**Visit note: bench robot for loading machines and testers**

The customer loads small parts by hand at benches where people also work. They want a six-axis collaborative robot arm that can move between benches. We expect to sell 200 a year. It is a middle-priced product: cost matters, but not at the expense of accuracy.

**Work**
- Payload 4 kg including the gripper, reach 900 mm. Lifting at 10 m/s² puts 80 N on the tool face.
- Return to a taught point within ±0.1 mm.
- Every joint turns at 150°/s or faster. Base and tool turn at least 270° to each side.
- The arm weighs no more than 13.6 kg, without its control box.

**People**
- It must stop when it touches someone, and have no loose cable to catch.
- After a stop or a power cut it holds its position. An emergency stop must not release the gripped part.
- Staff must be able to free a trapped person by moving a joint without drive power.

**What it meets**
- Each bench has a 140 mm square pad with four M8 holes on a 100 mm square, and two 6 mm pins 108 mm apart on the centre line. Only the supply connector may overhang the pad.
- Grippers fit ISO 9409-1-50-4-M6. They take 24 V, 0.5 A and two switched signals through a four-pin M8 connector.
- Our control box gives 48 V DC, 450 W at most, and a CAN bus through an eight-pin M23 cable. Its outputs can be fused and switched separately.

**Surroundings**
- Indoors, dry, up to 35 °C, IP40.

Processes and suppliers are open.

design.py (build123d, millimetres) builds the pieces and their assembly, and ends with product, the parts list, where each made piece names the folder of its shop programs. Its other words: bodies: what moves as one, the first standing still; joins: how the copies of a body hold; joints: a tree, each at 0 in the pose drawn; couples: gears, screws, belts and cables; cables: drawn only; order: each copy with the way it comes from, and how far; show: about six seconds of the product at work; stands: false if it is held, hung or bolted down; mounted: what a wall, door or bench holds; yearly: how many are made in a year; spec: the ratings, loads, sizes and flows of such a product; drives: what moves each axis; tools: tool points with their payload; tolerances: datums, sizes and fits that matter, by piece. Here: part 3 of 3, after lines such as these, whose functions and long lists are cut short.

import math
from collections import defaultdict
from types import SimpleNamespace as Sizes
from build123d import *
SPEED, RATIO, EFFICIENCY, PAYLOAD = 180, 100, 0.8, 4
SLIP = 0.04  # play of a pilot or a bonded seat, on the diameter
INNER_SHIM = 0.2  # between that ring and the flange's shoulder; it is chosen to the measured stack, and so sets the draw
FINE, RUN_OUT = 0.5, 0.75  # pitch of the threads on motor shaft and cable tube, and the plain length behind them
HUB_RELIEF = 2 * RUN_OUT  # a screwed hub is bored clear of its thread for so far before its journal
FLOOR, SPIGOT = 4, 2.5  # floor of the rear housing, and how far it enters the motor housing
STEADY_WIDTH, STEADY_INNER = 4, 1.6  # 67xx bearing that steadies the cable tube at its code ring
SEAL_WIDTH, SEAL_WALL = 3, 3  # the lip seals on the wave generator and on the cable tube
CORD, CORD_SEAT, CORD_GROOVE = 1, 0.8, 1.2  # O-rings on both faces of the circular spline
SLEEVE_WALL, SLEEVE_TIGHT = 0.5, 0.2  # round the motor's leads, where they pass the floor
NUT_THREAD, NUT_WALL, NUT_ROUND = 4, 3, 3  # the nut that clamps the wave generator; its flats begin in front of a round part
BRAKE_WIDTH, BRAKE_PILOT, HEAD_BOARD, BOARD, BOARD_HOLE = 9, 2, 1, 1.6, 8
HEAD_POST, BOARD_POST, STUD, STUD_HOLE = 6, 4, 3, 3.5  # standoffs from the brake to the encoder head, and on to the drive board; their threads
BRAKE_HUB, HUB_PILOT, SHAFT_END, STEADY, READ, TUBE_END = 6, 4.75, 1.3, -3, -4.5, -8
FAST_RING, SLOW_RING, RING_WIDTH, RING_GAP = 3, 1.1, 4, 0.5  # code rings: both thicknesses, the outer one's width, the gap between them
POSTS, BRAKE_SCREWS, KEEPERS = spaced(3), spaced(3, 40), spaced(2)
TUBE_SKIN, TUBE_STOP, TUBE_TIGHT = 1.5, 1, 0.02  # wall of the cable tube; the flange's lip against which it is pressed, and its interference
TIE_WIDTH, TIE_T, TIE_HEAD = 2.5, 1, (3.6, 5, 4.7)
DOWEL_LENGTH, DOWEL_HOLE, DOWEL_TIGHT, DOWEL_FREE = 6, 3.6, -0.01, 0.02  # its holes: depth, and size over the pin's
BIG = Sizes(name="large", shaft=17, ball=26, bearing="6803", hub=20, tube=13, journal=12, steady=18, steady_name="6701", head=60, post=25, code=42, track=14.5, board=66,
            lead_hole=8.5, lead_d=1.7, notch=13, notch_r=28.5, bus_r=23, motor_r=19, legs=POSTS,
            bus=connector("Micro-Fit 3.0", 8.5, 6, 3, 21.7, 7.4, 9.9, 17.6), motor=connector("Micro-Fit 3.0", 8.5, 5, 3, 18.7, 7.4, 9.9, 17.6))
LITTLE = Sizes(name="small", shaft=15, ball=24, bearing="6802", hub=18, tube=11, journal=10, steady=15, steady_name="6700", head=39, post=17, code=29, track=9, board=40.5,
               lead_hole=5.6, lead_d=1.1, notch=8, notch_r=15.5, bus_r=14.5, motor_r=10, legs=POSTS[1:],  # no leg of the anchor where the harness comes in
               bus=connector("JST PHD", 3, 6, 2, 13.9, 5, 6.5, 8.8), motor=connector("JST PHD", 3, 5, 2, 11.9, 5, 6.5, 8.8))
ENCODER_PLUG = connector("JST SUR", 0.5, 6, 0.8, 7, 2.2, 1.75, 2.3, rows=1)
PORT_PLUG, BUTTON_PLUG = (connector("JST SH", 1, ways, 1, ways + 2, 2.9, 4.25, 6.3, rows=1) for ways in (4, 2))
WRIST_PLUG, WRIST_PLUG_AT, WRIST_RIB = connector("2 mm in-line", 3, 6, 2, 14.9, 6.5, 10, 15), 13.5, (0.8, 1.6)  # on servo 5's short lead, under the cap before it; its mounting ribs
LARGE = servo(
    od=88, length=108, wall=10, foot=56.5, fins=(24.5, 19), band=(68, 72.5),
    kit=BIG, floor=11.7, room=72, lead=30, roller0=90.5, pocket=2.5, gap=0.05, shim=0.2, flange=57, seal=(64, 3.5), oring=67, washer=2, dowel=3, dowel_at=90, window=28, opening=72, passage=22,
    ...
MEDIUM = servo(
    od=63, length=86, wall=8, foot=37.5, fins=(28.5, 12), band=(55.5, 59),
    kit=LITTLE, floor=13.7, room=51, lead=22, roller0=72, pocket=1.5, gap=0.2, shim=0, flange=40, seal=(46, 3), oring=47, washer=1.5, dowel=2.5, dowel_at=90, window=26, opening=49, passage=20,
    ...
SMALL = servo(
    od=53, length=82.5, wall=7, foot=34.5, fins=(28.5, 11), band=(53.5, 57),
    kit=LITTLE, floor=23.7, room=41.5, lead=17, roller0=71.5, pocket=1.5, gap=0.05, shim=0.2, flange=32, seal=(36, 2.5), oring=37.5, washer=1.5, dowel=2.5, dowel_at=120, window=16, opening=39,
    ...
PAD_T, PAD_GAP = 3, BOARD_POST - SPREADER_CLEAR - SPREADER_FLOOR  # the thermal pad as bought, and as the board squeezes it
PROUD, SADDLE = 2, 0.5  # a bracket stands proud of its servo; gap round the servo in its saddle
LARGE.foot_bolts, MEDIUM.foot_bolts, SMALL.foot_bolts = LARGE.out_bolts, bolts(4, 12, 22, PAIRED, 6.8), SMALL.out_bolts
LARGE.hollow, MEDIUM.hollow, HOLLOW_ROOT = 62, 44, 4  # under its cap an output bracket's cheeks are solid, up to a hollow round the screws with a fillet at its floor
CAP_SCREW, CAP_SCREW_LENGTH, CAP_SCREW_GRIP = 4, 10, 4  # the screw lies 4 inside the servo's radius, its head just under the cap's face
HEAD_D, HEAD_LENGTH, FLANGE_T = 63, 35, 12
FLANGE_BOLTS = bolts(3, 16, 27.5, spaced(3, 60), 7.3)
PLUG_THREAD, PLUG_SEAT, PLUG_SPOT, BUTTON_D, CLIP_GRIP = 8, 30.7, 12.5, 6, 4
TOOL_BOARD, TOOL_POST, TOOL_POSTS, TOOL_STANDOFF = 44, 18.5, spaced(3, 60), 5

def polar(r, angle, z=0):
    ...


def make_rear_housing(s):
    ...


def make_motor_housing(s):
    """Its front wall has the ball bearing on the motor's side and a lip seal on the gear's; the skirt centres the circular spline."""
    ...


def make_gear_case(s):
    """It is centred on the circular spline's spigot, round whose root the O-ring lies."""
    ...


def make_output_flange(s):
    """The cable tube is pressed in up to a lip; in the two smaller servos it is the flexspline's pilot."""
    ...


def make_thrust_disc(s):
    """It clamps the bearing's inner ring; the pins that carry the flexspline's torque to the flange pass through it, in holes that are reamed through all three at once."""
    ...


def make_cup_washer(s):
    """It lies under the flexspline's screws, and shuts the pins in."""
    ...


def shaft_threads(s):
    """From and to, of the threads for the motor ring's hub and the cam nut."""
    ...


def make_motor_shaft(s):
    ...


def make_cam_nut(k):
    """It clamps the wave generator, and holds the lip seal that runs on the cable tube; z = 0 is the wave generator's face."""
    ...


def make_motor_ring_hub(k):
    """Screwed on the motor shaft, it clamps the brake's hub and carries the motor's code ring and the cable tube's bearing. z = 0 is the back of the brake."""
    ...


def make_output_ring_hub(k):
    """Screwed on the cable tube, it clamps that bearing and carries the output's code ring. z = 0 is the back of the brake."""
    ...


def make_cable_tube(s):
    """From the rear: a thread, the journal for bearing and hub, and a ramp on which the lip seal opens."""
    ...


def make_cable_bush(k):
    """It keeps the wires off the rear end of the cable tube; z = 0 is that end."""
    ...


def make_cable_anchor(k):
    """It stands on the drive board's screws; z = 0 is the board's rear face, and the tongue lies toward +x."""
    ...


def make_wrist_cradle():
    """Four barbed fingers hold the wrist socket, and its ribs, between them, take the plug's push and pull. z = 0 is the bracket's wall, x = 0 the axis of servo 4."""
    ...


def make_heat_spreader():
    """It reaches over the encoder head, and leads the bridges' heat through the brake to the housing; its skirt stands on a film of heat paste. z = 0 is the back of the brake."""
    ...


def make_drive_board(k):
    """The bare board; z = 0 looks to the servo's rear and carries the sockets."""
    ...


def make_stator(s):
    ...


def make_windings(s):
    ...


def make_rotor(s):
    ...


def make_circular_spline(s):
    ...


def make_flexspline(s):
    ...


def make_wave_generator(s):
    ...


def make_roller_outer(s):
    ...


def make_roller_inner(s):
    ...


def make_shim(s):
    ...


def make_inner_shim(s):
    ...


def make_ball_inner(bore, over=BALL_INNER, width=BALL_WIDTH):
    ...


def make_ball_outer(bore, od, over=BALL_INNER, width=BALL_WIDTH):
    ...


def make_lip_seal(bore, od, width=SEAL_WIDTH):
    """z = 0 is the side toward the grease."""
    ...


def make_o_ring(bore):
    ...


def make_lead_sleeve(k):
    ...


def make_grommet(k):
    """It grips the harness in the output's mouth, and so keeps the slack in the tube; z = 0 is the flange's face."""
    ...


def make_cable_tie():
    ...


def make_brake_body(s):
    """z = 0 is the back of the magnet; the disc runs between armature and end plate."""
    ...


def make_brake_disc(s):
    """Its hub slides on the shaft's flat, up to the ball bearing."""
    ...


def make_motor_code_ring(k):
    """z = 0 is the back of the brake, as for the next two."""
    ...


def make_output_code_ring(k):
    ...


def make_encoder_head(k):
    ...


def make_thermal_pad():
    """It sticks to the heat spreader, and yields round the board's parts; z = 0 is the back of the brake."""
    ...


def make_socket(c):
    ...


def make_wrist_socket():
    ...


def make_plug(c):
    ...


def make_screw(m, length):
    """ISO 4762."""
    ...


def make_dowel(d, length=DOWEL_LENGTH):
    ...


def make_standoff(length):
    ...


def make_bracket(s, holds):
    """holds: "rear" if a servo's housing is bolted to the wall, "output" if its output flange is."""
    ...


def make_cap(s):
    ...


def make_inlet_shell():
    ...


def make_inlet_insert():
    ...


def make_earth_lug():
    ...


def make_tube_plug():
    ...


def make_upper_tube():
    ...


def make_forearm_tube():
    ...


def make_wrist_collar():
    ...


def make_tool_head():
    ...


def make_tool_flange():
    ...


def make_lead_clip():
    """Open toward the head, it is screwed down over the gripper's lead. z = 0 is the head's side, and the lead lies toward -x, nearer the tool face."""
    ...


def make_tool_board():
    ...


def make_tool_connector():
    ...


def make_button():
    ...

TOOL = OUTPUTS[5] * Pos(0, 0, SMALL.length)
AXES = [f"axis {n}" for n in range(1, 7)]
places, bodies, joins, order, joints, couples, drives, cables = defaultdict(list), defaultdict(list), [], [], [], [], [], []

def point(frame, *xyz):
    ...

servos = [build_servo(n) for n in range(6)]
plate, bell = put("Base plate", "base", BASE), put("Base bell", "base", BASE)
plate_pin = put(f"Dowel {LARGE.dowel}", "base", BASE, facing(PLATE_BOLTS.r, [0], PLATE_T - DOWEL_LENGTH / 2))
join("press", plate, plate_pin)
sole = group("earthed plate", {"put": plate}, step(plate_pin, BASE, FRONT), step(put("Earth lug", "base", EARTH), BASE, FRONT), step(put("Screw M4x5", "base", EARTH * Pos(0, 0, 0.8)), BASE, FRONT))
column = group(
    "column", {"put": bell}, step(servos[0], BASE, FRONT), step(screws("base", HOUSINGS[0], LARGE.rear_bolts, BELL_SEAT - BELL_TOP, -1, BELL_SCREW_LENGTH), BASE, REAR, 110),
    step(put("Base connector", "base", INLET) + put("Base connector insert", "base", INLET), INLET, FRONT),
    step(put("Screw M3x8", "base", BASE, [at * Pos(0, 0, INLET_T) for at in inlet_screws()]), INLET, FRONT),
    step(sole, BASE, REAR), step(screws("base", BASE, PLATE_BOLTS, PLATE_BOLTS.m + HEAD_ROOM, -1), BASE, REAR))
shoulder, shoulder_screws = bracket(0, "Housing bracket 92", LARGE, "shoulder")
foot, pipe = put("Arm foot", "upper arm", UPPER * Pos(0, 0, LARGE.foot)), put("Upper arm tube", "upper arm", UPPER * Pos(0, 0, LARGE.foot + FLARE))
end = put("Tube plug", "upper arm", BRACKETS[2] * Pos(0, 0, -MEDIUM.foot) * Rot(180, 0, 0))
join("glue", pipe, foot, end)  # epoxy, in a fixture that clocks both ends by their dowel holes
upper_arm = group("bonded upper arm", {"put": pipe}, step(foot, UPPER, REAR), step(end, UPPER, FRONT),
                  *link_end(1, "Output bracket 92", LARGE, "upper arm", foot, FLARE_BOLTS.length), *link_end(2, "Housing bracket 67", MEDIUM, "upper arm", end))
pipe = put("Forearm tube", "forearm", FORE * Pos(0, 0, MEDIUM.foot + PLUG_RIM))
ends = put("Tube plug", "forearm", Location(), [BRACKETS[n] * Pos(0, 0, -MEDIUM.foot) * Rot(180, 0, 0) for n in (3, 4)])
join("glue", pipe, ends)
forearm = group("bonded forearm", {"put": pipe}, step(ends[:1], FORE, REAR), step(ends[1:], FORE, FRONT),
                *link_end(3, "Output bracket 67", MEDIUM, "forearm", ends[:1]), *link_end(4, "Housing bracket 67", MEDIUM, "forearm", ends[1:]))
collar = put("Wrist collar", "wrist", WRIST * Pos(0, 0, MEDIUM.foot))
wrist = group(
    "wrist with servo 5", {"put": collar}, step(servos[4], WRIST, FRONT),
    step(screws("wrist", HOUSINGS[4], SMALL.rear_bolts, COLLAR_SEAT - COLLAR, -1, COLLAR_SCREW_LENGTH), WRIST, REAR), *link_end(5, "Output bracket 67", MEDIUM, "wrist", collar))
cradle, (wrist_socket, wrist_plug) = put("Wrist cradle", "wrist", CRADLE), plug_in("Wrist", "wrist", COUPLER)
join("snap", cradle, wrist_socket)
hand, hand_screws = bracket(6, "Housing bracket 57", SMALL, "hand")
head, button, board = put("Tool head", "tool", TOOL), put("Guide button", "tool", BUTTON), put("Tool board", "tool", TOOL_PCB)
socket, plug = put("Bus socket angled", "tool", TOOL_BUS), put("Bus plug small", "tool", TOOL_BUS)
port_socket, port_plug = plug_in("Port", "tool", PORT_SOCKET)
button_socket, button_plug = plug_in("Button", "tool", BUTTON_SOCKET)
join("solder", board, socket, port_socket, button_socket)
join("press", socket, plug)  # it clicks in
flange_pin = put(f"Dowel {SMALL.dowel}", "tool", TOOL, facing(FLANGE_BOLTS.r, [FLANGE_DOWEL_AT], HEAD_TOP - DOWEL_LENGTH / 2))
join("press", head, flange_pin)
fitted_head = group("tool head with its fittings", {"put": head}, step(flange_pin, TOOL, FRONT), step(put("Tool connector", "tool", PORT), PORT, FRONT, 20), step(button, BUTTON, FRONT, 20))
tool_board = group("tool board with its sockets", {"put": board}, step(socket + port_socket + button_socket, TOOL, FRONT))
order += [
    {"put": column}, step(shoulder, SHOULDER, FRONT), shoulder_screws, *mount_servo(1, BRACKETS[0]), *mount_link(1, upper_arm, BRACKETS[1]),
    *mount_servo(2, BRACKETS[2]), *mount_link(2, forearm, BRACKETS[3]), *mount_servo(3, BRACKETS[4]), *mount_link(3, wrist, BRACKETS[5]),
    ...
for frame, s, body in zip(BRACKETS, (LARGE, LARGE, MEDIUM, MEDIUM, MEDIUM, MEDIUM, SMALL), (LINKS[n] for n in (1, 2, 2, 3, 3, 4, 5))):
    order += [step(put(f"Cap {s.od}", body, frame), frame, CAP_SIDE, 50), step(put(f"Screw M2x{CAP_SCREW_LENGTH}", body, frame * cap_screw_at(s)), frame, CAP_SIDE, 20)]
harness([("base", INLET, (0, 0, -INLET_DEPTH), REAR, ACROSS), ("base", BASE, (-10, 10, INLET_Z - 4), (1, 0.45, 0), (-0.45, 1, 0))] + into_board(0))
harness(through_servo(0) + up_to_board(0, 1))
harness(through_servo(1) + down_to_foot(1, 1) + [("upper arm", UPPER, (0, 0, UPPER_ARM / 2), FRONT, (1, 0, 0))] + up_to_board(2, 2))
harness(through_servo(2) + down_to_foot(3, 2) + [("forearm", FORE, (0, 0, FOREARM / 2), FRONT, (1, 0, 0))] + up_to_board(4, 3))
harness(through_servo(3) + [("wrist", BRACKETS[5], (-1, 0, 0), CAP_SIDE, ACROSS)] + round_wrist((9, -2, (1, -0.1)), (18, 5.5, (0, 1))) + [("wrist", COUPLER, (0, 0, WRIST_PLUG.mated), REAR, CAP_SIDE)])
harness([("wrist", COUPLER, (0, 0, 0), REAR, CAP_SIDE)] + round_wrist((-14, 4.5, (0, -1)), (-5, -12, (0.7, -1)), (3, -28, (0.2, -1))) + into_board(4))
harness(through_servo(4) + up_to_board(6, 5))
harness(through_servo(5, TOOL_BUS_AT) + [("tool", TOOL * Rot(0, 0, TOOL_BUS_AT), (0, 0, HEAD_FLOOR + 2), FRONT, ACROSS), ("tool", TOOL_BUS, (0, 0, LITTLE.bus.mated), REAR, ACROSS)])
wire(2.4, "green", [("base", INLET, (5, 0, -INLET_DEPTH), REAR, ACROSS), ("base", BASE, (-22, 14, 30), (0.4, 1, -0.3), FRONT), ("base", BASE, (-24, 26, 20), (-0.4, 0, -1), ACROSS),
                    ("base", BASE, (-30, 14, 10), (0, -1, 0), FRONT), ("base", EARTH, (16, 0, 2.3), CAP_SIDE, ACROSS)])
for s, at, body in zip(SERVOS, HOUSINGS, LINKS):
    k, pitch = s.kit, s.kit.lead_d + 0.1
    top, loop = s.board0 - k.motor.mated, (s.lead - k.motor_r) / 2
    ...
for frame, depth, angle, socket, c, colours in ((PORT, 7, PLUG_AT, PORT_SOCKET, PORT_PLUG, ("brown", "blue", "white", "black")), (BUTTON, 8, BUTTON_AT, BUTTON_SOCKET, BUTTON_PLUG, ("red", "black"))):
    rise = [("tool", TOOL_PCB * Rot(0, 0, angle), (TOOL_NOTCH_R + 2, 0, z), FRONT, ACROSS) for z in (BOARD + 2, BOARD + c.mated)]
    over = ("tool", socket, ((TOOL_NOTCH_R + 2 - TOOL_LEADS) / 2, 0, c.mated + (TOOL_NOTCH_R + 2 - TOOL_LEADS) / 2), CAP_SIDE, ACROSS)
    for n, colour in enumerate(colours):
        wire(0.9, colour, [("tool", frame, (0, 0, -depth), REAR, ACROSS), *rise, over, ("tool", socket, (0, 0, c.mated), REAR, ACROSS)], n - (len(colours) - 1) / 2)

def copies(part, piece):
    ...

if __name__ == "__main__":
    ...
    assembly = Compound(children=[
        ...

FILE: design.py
        *copies(make_cable_anchor(BIG), "Cable anchor large"),  # Cable anchor large
        *copies(make_cable_anchor(LITTLE), "Cable anchor small"),  # Cable anchor small
        *copies(make_cable_bush(BIG), "Cable bush large"),  # Cable bush large
        *copies(make_cable_bush(LITTLE), "Cable bush small"),  # Cable bush small
        *copies(make_cable_tube(SMALL), "Cable tube 53"),  # Cable tube 53
        *copies(make_cable_tube(MEDIUM), "Cable tube 63"),  # Cable tube 63
        *copies(make_cable_tube(LARGE), "Cable tube 88"),  # Cable tube 88
        *copies(make_cam_nut(BIG), "Cam nut large"),  # Cam nut large
        *copies(make_cam_nut(LITTLE), "Cam nut small"),  # Cam nut small
        *copies(make_cap(SMALL), "Cap 53"),  # Cap 53
        *copies(make_cap(MEDIUM), "Cap 63"),  # Cap 63
        *copies(make_cap(LARGE), "Cap 88"),  # Cap 88
        *copies(make_cup_washer(SMALL), "Cup washer 53"),  # Cup washer 53
        *copies(make_cup_washer(MEDIUM), "Cup washer 63"),  # Cup washer 63
        *copies(make_cup_washer(LARGE), "Cup washer 88"),  # Cup washer 88
        *copies(make_drive_board(BIG), "Drive board large"),  # Drive board large
        *copies(make_drive_board(LITTLE), "Drive board small"),  # Drive board small
        *copies(make_forearm_tube(), "Forearm tube"),  # Forearm tube
        *copies(make_gear_case(SMALL), "Gear case 53"),  # Gear case 53
        *copies(make_gear_case(MEDIUM), "Gear case 63"),  # Gear case 63
        *copies(make_gear_case(LARGE), "Gear case 88"),  # Gear case 88
        *copies(make_heat_spreader(), "Heat spreader"),  # Heat spreader
        *copies(make_bracket(SMALL, "rear"), "Housing bracket 57"),  # Housing bracket 57
        *copies(make_bracket(MEDIUM, "rear"), "Housing bracket 67"),  # Housing bracket 67
        *copies(make_bracket(LARGE, "rear"), "Housing bracket 92"),  # Housing bracket 92
        *copies(make_lead_clip(), "Lead clip"),  # Lead clip
        *copies(make_motor_housing(SMALL), "Motor housing 53"),  # Motor housing 53
        *copies(make_motor_housing(MEDIUM), "Motor housing 63"),  # Motor housing 63
        *copies(make_motor_housing(LARGE), "Motor housing 88"),  # Motor housing 88
        *copies(make_motor_ring_hub(BIG), "Motor ring hub large"),  # Motor ring hub large
        *copies(make_motor_ring_hub(LITTLE), "Motor ring hub small"),  # Motor ring hub small
        *copies(make_motor_shaft(SMALL), "Motor shaft 53"),  # Motor shaft 53
        *copies(make_motor_shaft(MEDIUM), "Motor shaft 63"),  # Motor shaft 63
        *copies(make_motor_shaft(LARGE), "Motor shaft 88"),  # Motor shaft 88
        *copies(make_bracket(MEDIUM, "output"), "Output bracket 67"),  # Output bracket 67
        *copies(make_bracket(LARGE, "output"), "Output bracket 92"),  # Output bracket 92
        *copies(make_output_flange(SMALL), "Output flange 53"),  # Output flange 53
        *copies(make_output_flange(MEDIUM), "Output flange 63"),  # Output flange 63

        *copies(make_output_flange(LARGE), "Output flange 88"),  # Output flange 88
        *copies(make_output_ring_hub(BIG), "Output ring hub large"),  # Output ring hub large
        *copies(make_output_ring_hub(LITTLE), "Output ring hub small"),  # Output ring hub small
        *copies(make_rear_housing(SMALL), "Rear housing 53"),  # Rear housing 53
        *copies(make_rear_housing(MEDIUM), "Rear housing 63"),  # Rear housing 63
        *copies(make_rear_housing(LARGE), "Rear housing 88"),  # Rear housing 88
        *copies(make_thrust_disc(SMALL), "Thrust disc 53"),  # Thrust disc 53
        *copies(make_thrust_disc(MEDIUM), "Thrust disc 63"),  # Thrust disc 63
        *copies(make_thrust_disc(LARGE), "Thrust disc 88"),  # Thrust disc 88
        *copies(make_tool_board(), "Tool board"),  # Tool board
        *copies(make_tool_flange(), "Tool flange"),  # Tool flange
        *copies(make_tool_head(), "Tool head"),  # Tool head
        *copies(make_tube_plug(), "Tube plug"),  # Tube plug
        *copies(make_upper_tube(), "Upper arm tube"),  # Upper arm tube
        *copies(make_wrist_collar(), "Wrist collar"),  # Wrist collar
        *copies(make_wrist_cradle(), "Wrist cradle"),  # Wrist cradle
        *copies(make_ball_inner(BIG.shaft), "Ball bearing inner large"),  # Ball bearing inner large
        *copies(make_ball_inner(LITTLE.shaft), "Ball bearing inner small"),  # Ball bearing inner small
        *copies(make_ball_outer(BIG.shaft, BIG.ball), "Ball bearing outer large"),  # Ball bearing outer large
        *copies(make_ball_outer(LITTLE.shaft, LITTLE.ball), "Ball bearing outer small"),  # Ball bearing outer small
        *copies(make_inlet_shell(), "Base connector"),  # Base connector
        *copies(make_inlet_insert(), "Base connector insert"),  # Base connector insert
        *copies(make_brake_body(SMALL), "Brake 53"),  # Brake 53
        *copies(make_brake_body(MEDIUM), "Brake 63"),  # Brake 63
        *copies(make_brake_body(LARGE), "Brake 88"),  # Brake 88
        *copies(make_brake_disc(SMALL), "Brake disc 53"),  # Brake disc 53
        *copies(make_brake_disc(MEDIUM), "Brake disc 63"),  # Brake disc 63
        *copies(make_brake_disc(LARGE), "Brake disc 88"),  # Brake disc 88
        *copies(make_plug(BIG.bus), "Bus plug large"),  # Bus plug large
        *copies(make_plug(LITTLE.bus), "Bus plug small"),  # Bus plug small
        *copies(make_socket(BIG.bus), "Bus socket large"),  # Bus socket large
        *copies(make_socket(LITTLE.bus), "Bus socket small"),  # Bus socket small
        *copies(make_socket(LITTLE.bus), "Bus socket angled"),  # Bus socket angled
        *copies(make_plug(BUTTON_PLUG), "Button plug"),  # Button plug
        *copies(make_socket(BUTTON_PLUG), "Button socket"),  # Button socket
        *copies(make_cable_tie(), "Cable tie"),  # Cable tie
        *copies(make_circular_spline(SMALL), "Circular spline 53"),  # Circular spline 53
        *copies(make_circular_spline(MEDIUM), "Circular spline 63"),  # Circular spline 63
        *copies(make_circular_spline(LARGE), "Circular spline 88"),  # Circular spline 88
        *copies(make_earth_lug(), "Earth lug"),  # Earth lug
        *copies(make_encoder_head(BIG), "Encoder head large"),  # Encoder head large
        *copies(make_encoder_head(LITTLE), "Encoder head small"),  # Encoder head small
        *copies(make_plug(ENCODER_PLUG), "Encoder plug"),  # Encoder plug
        *copies(make_socket(ENCODER_PLUG), "Encoder socket"),  # Encoder socket
        *copies(make_flexspline(SMALL), "Flexspline 53"),  # Flexspline 53
        *copies(make_flexspline(MEDIUM), "Flexspline 63"),  # Flexspline 63
        *copies(make_flexspline(LARGE), "Flexspline 88"),  # Flexspline 88
        *copies(make_grommet(BIG), "Grommet large"),  # Grommet large
        *copies(make_grommet(LITTLE), "Grommet small"),  # Grommet small
        *copies(make_button(), "Guide button"),  # Guide button
        *copies(make_inner_shim(SMALL), "Inner shim 53"),  # Inner shim 53
        *copies(make_inner_shim(MEDIUM), "Inner shim 63"),  # Inner shim 63
        *copies(make_inner_shim(LARGE), "Inner shim 88"),  # Inner shim 88
        *copies(make_lip_seal(BIG.hub, BIG.ball), "Input seal large"),  # Input seal large
        *copies(make_lip_seal(LITTLE.hub, LITTLE.ball), "Input seal small"),  # Input seal small
        *copies(make_lead_sleeve(BIG), "Lead sleeve large"),  # Lead sleeve large
        *copies(make_lead_sleeve(LITTLE), "Lead sleeve small"),  # Lead sleeve small
        *copies(make_lip_seal(SMALL.flange - SLIP, *SMALL.seal), "Lip seal 53"),  # Lip seal 53
        *copies(make_lip_seal(MEDIUM.flange - SLIP, *MEDIUM.seal), "Lip seal 63"),  # Lip seal 63
        *copies(make_lip_seal(LARGE.flange - SLIP, *LARGE.seal), "Lip seal 88"),  # Lip seal 88
        *copies(make_motor_code_ring(BIG), "Motor code ring large"),  # Motor code ring large
        *copies(make_motor_code_ring(LITTLE), "Motor code ring small"),  # Motor code ring small
        *copies(make_plug(BIG.motor), "Motor plug large"),  # Motor plug large
        *copies(make_plug(LITTLE.motor), "Motor plug small"),  # Motor plug small
        *copies(make_socket(BIG.motor), "Motor socket large"),  # Motor socket large
        *copies(make_socket(LITTLE.motor), "Motor socket small"),  # Motor socket small
        *copies(make_o_ring(SMALL.oring), "O-ring 53"),  # O-ring 53
        *copies(make_o_ring(MEDIUM.oring), "O-ring 63"),  # O-ring 63
        *copies(make_o_ring(LARGE.oring), "O-ring 88"),  # O-ring 88
        *copies(make_output_code_ring(BIG), "Output code ring large"),  # Output code ring large
        *copies(make_output_code_ring(LITTLE), "Output code ring small"),  # Output code ring small
        *copies(make_plug(PORT_PLUG), "Port plug"),  # Port plug
        *copies(make_socket(PORT_PLUG), "Port socket"),  # Port socket
        *copies(make_roller_inner(SMALL), "Roller bearing inner 53"),  # Roller bearing inner 53
        *copies(make_roller_inner(MEDIUM), "Roller bearing inner 63"),  # Roller bearing inner 63
        *copies(make_roller_inner(LARGE), "Roller bearing inner 88"),  # Roller bearing inner 88
        *copies(make_roller_outer(SMALL), "Roller bearing outer 53"),  # Roller bearing outer 53
        *copies(make_roller_outer(MEDIUM), "Roller bearing outer 63"),  # Roller bearing outer 63
        *copies(make_roller_outer(LARGE), "Roller bearing outer 88"),  # Roller bearing outer 88
        *copies(make_rotor(SMALL), "Rotor 53"),  # Rotor 53
        *copies(make_rotor(MEDIUM), "Rotor 63"),  # Rotor 63
        *copies(make_rotor(LARGE), "Rotor 88"),  # Rotor 88
        *copies(make_shim(SMALL), "Shim 53"),  # Shim 53
        *copies(make_shim(LARGE), "Shim 88"),  # Shim 88
        *copies(make_stator(SMALL), "Stator 53"),  # Stator 53
        *copies(make_stator(MEDIUM), "Stator 63"),  # Stator 63
        *copies(make_stator(LARGE), "Stator 88"),  # Stator 88
        *copies(make_thermal_pad(), "Thermal pad"),  # Thermal pad
        *copies(make_tool_connector(), "Tool connector"),  # Tool connector
        *copies(make_ball_inner(BIG.journal, STEADY_INNER, STEADY_WIDTH), "Tube bearing inner large"),  # Tube bearing inner large
        *copies(make_ball_inner(LITTLE.journal, STEADY_INNER, STEADY_WIDTH), "Tube bearing inner small"),  # Tube bearing inner small
        *copies(make_ball_outer(BIG.journal, BIG.steady, STEADY_INNER, STEADY_WIDTH), "Tube bearing outer large"),  # Tube bearing outer large
        *copies(make_ball_outer(LITTLE.journal, LITTLE.steady, STEADY_INNER, STEADY_WIDTH), "Tube bearing outer small"),  # Tube bearing outer small
        *copies(make_lip_seal(BIG.tube, BIG.tube + 2 * SEAL_WALL), "Tube seal large"),  # Tube seal large
        *copies(make_lip_seal(LITTLE.tube, LITTLE.tube + 2 * SEAL_WALL), "Tube seal small"),  # Tube seal small
        *copies(make_wave_generator(SMALL), "Wave generator 53"),  # Wave generator 53
        *copies(make_wave_generator(MEDIUM), "Wave generator 63"),  # Wave generator 63
        *copies(make_wave_generator(LARGE), "Wave generator 88"),  # Wave generator 88
        *copies(make_windings(SMALL), "Windings 53"),  # Windings 53
        *copies(make_windings(MEDIUM), "Windings 63"),  # Windings 63
        *copies(make_windings(LARGE), "Windings 88"),  # Windings 88
        *copies(make_plug(WRIST_PLUG), "Wrist plug"),  # Wrist plug
        *copies(make_wrist_socket(), "Wrist socket"),  # Wrist socket
        *copies(make_dowel(2.5), "Dowel 2.5"),  # Dowel 2.5
        *copies(make_dowel(3), "Dowel 3"),  # Dowel 3
        *copies(make_dowel(SMALL.pins.d, SMALL.pins.length), "Pin 2.5x10"),  # Pin 2.5x10
        *copies(make_dowel(MEDIUM.pins.d, MEDIUM.pins.length), "Pin 3x12"),  # Pin 3x12
        *copies(make_dowel(LARGE.pins.d, LARGE.pins.length), "Pin 4x16"),  # Pin 4x16
        *copies(make_screw(2, 10), "Screw M2x10"),  # Screw M2x10
        *copies(make_screw(2, 12), "Screw M2x12"),  # Screw M2x12
        *copies(make_screw(2, 20), "Screw M2x20"),  # Screw M2x20
        *copies(make_screw(2, 4), "Screw M2x4"),  # Screw M2x4
        *copies(make_screw(2, 6), "Screw M2x6"),  # Screw M2x6
        *copies(make_screw(2, 8), "Screw M2x8"),  # Screw M2x8
        *copies(make_screw(3, 10), "Screw M3x10"),  # Screw M3x10
        *copies(make_screw(3, 12), "Screw M3x12"),  # Screw M3x12
        *copies(make_screw(3, 16), "Screw M3x16"),  # Screw M3x16
        *copies(make_screw(3, 25), "Screw M3x25"),  # Screw M3x25
        *copies(make_screw(3, 35), "Screw M3x35"),  # Screw M3x35
        *copies(make_screw(3, 40), "Screw M3x40"),  # Screw M3x40
        *copies(make_screw(3, 45), "Screw M3x45"),  # Screw M3x45
        *copies(make_screw(3, 8), "Screw M3x8"),  # Screw M3x8
        *copies(make_screw(4, 12), "Screw M4x12"),  # Screw M4x12
        *copies(make_screw(4, 16), "Screw M4x16"),  # Screw M4x16
        *copies(make_screw(4, 25), "Screw M4x25"),  # Screw M4x25
        *copies(make_screw(4, 35), "Screw M4x35"),  # Screw M4x35
        *copies(make_screw(4, 5), "Screw M4x5"),  # Screw M4x5
        *copies(make_screw(4, 50), "Screw M4x50"),  # Screw M4x50
        *copies(make_screw(4, 8), "Screw M4x8"),  # Screw M4x8
        *copies(make_screw(5, 10), "Screw M5x10"),  # Screw M5x10
        *copies(make_screw(5, 12), "Screw M5x12"),  # Screw M5x12
        *copies(make_screw(5, 16), "Screw M5x16"),  # Screw M5x16
        *copies(make_standoff(BOARD_POST), "Standoff 4"),  # Standoff 4
        *copies(make_standoff(TOOL_STANDOFF), "Standoff 5"),  # Standoff 5
        *copies(make_standoff(HEAD_POST), "Standoff 6"),  # Standoff 6
    ])


# ======================================================================== the product
ALUMINIUM, STEEL, BLACK, SILVER = "aluminium 6061-T6", "alloy steel 42CrMo4", "black anodised", "aluminium"


def made(name, material, finish, **more):
    return {name: {"folder": name.lower().replace(" ", "_"), "material": material, "finish": finish, **more}}


def bought(name, what, material, finish, grams, **more):
    return {name: {"bought": what, "material": material, "finish": finish, "grams": grams, **more}}


def thread(male, d, pitch, start, end):
    return {"male": male, "d": d, "pitch": pitch, "from": list(start), "to": list(end)}


def fine_thread(male, d, z0, z1):
    return thread(male, d, FINE, (0, 0, z0), (0, 0, z1))


def plug_pair(name, c, kind=""):
    grams, pins = max(round(c.long * c.wide * c.high / 900, 1), 0.05), f"{c.rows} x {c.ways} pins, keyed, {c.amps} A a pin"
    return (bought(f"{name} socket{kind}", f"{c.name} header, {pins}", "PA66 with tinned brass pins", "white plastic", grams)
            | bought(f"{name} plug{kind}", f"{c.name} crimp plug, {pins}", "PA66 with tinned contacts", "white plastic", grams))


pieces = {}
for s in (LARGE, MEDIUM, SMALL):
    m, g, c, size = s.motor, s.gear, s.roller, f" {s.od}"
    motor = f"frameless torque motor {m.od} x {m.stack}, bore {m.bore}, 48 V, {m.amps} A rms, {m.nm} N m, peak {m.peak} N m, {m.ohms} ohm, back EMF {s.emf} V crest between leads at {SPEED * RATIO // 6} rpm, with 10k thermistor"
    gear = f"strain wave reducer, cup component set {g.size} with a spigot on the circular spline, pilot holes for pins in the boss, and a hollow wave generator on a ground hub, {RATIO} to 1, {g.nm} N m, mean load to {g.mean} N m, peak {g.peak} N m"
    roller = f"crossed roller bearing {c.bore} x {c.od} x {c.width}, {c.kind}, {c.kn} kN static"
    brake = f"slim spring-applied brake {s.brake.nm} N m, 48 V 5 W, bore {s.kit.shaft}, {s.brake.od} x {BRAKE_WIDTH}"
    for name in ("Rear housing", "Motor housing", "Gear case", "Bearing cap"):
        pieces |= made(name + size, ALUMINIUM, BLACK)
    for name in ("Output flange", "Thrust disc"):
        pieces |= made(name + size, STEEL, "blackened steel")
    pieces |= made("Motor shaft" + size, STEEL, "blackened steel", threads=[fine_thread(True, s.kit.shaft, *ends) for ends in shaft_threads(s)])
    pieces |= made("Cable tube" + size, "stainless steel 304", "stainless steel", threads=[fine_thread(True, s.kit.journal, s.tube0, s.brake0 + READ - RUN_OUT)])
    pieces |= made("Bright ring" + size, ALUMINIUM, SILVER) | made("Cup washer" + size, "stainless steel 304", "stainless steel")
    pieces |= made("Cap" + size, "ABS", "#1d1d1f plastic") | made(f"Housing bracket {s.od + 2 * PROUD}", ALUMINIUM, SILVER)
    pieces |= bought("Stator" + size, motor, "laminated silicon steel", "steel", m.grams[0]) | bought("Windings" + size, motor, "copper, potted", "copper", m.grams[1])
    pieces |= bought("Rotor" + size, motor, "steel ring with neodymium magnets", "nickel", m.grams[2])
    pieces |= bought("Circular spline" + size, gear, "cast iron", "grey steel", g.grams[0]) | bought("Flexspline" + size, gear, "alloy steel", "bright steel", g.grams[1])
    pieces |= bought("Wave generator" + size, gear, "bearing steel", "bright steel", g.grams[2])
    pieces |= bought("Roller bearing outer" + size, roller, "bearing steel", "ground steel", c.grams[0]) | bought("Roller bearing inner" + size, roller, "bearing steel", "ground steel", c.grams[1])
    pieces |= bought("Lip seal" + size, f"springless rotary shaft seal {s.flange} x {s.seal[0]} x {s.seal[1]}, nbr, moulded to size", "rubber NBR", "black rubber", round(s.flange / 20))
    pieces |= bought(f"Pin {s.pins.d}x{s.pins.length}", f"hardened dowel pin ISO 8734 {s.pins.d} m6 x {s.pins.length}", "hardened steel", "ground steel", round(s.pins.d ** 2 * s.pins.length / 162, 1))
    if s.shim:
        pieces |= bought("Shim" + size, f"shim ring {s.flange + 1} x {c.od}, 0.1 to 0.3 thick in steps of 0.02", "spring steel", "bright steel", round(c.od ** 2 / 4300, 1))
    pieces |= bought("Inner shim" + size, f"shim ring {c.bore} x {s.heel:g}, 0.1 to 0.32 thick in steps of 0.02", "spring steel", "bright steel", round((s.heel ** 2 - c.bore ** 2) * INNER_SHIM / 162, 1))
    pieces["O-ring" + size] = {"bought": f"ORING {s.oring}x{CORD}", "material": "rubber NBR"}
    pieces |= bought("Brake" + size, brake, "steel with a copper coil", "zinc steel", s.brake.grams[0], threads=[thread(False, 2, 0.4, polar(s.kit.post, a), polar(s.kit.post, a, STUD + 1)) for a in POSTS])
    pieces |= bought("Brake disc" + size, brake, "steel with friction lining", "dark grey", s.brake.grams[1])
for k in (BIG, LITTLE):
    kit = f" {k.name}"
    encoder = f"dual absolute magnetic ring encoder, 19 bit, 3.3 V, rings {k.code} and {k.code - 2 * (RING_WIDTH + RING_GAP):g}, two read heads on the inner one"
    steady = f"thin ball bearing {k.steady_name}-2RS, {k.journal} x {k.steady} x {STEADY_WIDTH}"
    pieces |= made("Drive board" + kit, "FR4", "green") | made("Cable bush" + kit, "acetal (POM)", "white plastic") | made("Cable anchor" + kit, "PA12", "white plastic")
    pieces |= made("Cam nut" + kit, STEEL, "blackened steel", threads=[fine_thread(False, k.shaft, 0, NUT_THREAD)])
    pieces |= made("Motor ring hub" + kit, STEEL, "blackened steel", threads=[fine_thread(False, k.shaft, HUB_PILOT - HUB_RELIEF, SHAFT_END)])
    pieces |= made("Output ring hub" + kit, STEEL, "blackened steel", threads=[fine_thread(False, k.journal, READ - HUB_RELIEF, TUBE_END)])
    pieces |= {name + kit: {"bought": f"BEARING {k.bearing}"} for name in ("Ball bearing outer", "Ball bearing inner")}  # 2RS C3: sealed on both sides, with clearance for two tight seats
    pieces |= bought("Tube bearing outer" + kit, steady, "bearing steel", "ground steel", k.steady / 10) | bought("Tube bearing inner" + kit, steady, "bearing steel", "ground steel", k.journal / 15)
    for name, bore, od in (("Input seal", k.hub, k.ball), ("Tube seal", k.tube, k.tube + 2 * SEAL_WALL)):
        pieces |= bought(name + kit, f"springless rotary shaft seal {bore} x {od} x {SEAL_WIDTH}, nbr, for 10 m/s", "rubber NBR", "black rubber", round(od / 20, 1))
    pieces |= bought("Lead sleeve" + kit, f"silicone sleeving {k.lead_hole + SLEEVE_TIGHT - 2 * SLEEVE_WALL:g} x {SLEEVE_WALL}, cut to {FLOOR}", "silicone", "white rubber", round(k.lead_hole / 140, 2))
    pieces |= bought("Grommet" + kit, f"slit cable grommet with a flared mouth, for a hole of {k.tube - 2 * TUBE_SKIN:g} and a cable of 4.5 to 5", "silicone", "black rubber", round(k.tube / 25, 1))
    pieces |= bought("Encoder head" + kit, encoder, "FR4", "green", k.head // 7)
    pieces |= bought("Motor code ring" + kit, encoder, "stainless steel with bonded ferrite", "#b8702c plastic", k.code // 5) | bought("Output code ring" + kit, encoder, "stainless steel with bonded ferrite", "#b8702c plastic", k.code // 12)
    pieces |= plug_pair("Bus", k.bus, kit) | plug_pair("Motor", k.motor, kit)
pieces |= plug_pair("Encoder", ENCODER_PLUG) | plug_pair("Port", PORT_PLUG) | plug_pair("Button", BUTTON_PLUG) | plug_pair("Wrist", WRIST_PLUG)
pieces["Wrist socket"]["bought"] += ", crimped, with mounting ribs"
pieces |= bought("Bus socket angled", f"{LITTLE.bus.name} side-entry header, 2 x {LITTLE.bus.ways} pins, keyed, {LITTLE.bus.amps} A a pin", "PA66 with tinned brass pins", "white plastic", 0.7)
pieces |= bought("Cable tie", f"cable tie {TIE_WIDTH} x 100, cut flush", "PA66", "black plastic", 0.1)
for name in ("Base plate", "Base bell", "Arm foot", "Tube plug", "Upper arm tube", "Forearm tube", "Wrist collar", "Tool head", "Tool flange"):
    pieces |= made(name, ALUMINIUM, BLACK)
pieces |= made("Output bracket 92", ALUMINIUM, SILVER) | made("Output bracket 67", ALUMINIUM, SILVER) | made("Tool board", "FR4", "green") | made("Wrist cradle", "PA12", "white plastic") | made("Lead clip", "PA12", "black plastic")
pieces |= made("Heat spreader", ALUMINIUM, SILVER) | bought("Thermal pad", f"thermal gap pad, putty-soft silicone, 5 W/mK, {PAD_T} thick, adhesive on one side, cut to shape", "silicone rubber", "grey rubber", 4.2)
inlet = "circular connector M23, 8 pins, square flange receptacle, 28 A"
pieces |= bought("Base connector", inlet, "zinc, nickel plated", "nickel", 45) | bought("Base connector insert", inlet, "PA66 with gilded pins", "brass", 12)
pieces |= bought("Tool connector", "circular connector M8 A, 4 pins, panel plug, 30 V, 3 A", "brass, nickel plated", "nickel", 5, threads=[thread(True, PLUG_THREAD, 0.5, (0, 0, 0), (0, 0, -7))])
pieces |= bought("Guide button", "miniature push button M6, momentary, 0.1 A", "brass, with a plastic cap", "#46464a plastic", 2, threads=[thread(True, BUTTON_D, 0.5, (0, 0, 0), (0, 0, -8))])
pieces |= bought("Earth lug", "crimp ring terminal M4, 1.5-2.5 mm2", "copper, tinned", "tin", 1)
for length in (BOARD_POST, TOOL_STANDOFF, HEAD_POST):
    pieces |= bought(f"Standoff {length}", f"male-female hexagon standoff M2 x {length} + 3, 4 across flats, brass", "brass", "brass", round(0.11 * length, 1),
                     threads=[thread(True, 2, 0.4, (0, 0, 0), (0, 0, -STUD)), thread(False, 2, 0.4, (0, 0, length), (0, 0, length - STUD_HOLE))])
pieces |= {name: {"bought": "ISO4762 " + name.split()[1]} for name in places if name.startswith("Screw")}
for name in (f"Screw M2x{CAP_SCREW_LENGTH}", f"Screw M{FLANGE_BOLTS.m}x{FLANGE_BOLTS.length}", "Screw M3x8"):  # the heads on caps, tool flange and base connector are bright, with zinc flake
    pieces[name]["finish"] = "zinc steel"
pieces |= {f"Dowel {d}": {"bought": f"ISO2338 {d}x{DOWEL_LENGTH}"} for d in (MEDIUM.dowel, LARGE.dowel)}

product = {
    "name": "Six-axis collaborative robot arm, 4 kg payload, 900 mm class",
    "yearly": 200,
    "pieces": pieces,
    "bodies": {"base": bodies["base"], **bodies},
    "joins": joins,
    "joints": joints,
    "couples": couples,
    "drives": drives,
    "tools": [{"on": "Tool flange-1", "at": point(TOOL, 0, 0, HEAD_LENGTH), "payload_kg": PAYLOAD}],
    "cables": cables,
    "tolerances": {"together": [[f"Output flange {s.od}", f"Thrust disc {s.od}"] for s in (LARGE, MEDIUM, SMALL)]},  # the pins' holes are reamed through the screwed set
    "order": order,
    "stands": False,
    "mounted": ["Base plate-1"],
    "spec": {"grams": 13600, "volts": 48, "watts": 450, "ip": 40, "mates": [["Tool flange-1", "PCD 50"]],
             "loads": [{"on": "Tool flange-1", "newtons": PAYLOAD * 20, "way": [0, 0, -1], "at": point(TOOL, 0, 0, HEAD_LENGTH)}]},  # the payload, lifted at 10 m/s2
    "show": [
        {"move": {"axis 2": 18, "axis 3": 8, "axis 4": -26, "axis 5": -60}, "seconds": 1.2},
        {"move": {"axis 2": -25, "axis 3": 45, "axis 4": 20, "axis 6": 180}, "seconds": 1.2},
        {"move": {"axis 1": 120, "axis 4": 70, "axis 5": 30, "axis 6": -180}, "seconds": 2},
        {"move": {"axis 2": 18, "axis 3": 8, "axis 4": -26, "axis 5": -60, "axis 6": -90}, "seconds": 1.2},
        {"move": {axis: 0 for axis in AXES}, "seconds": 1.4}],
}
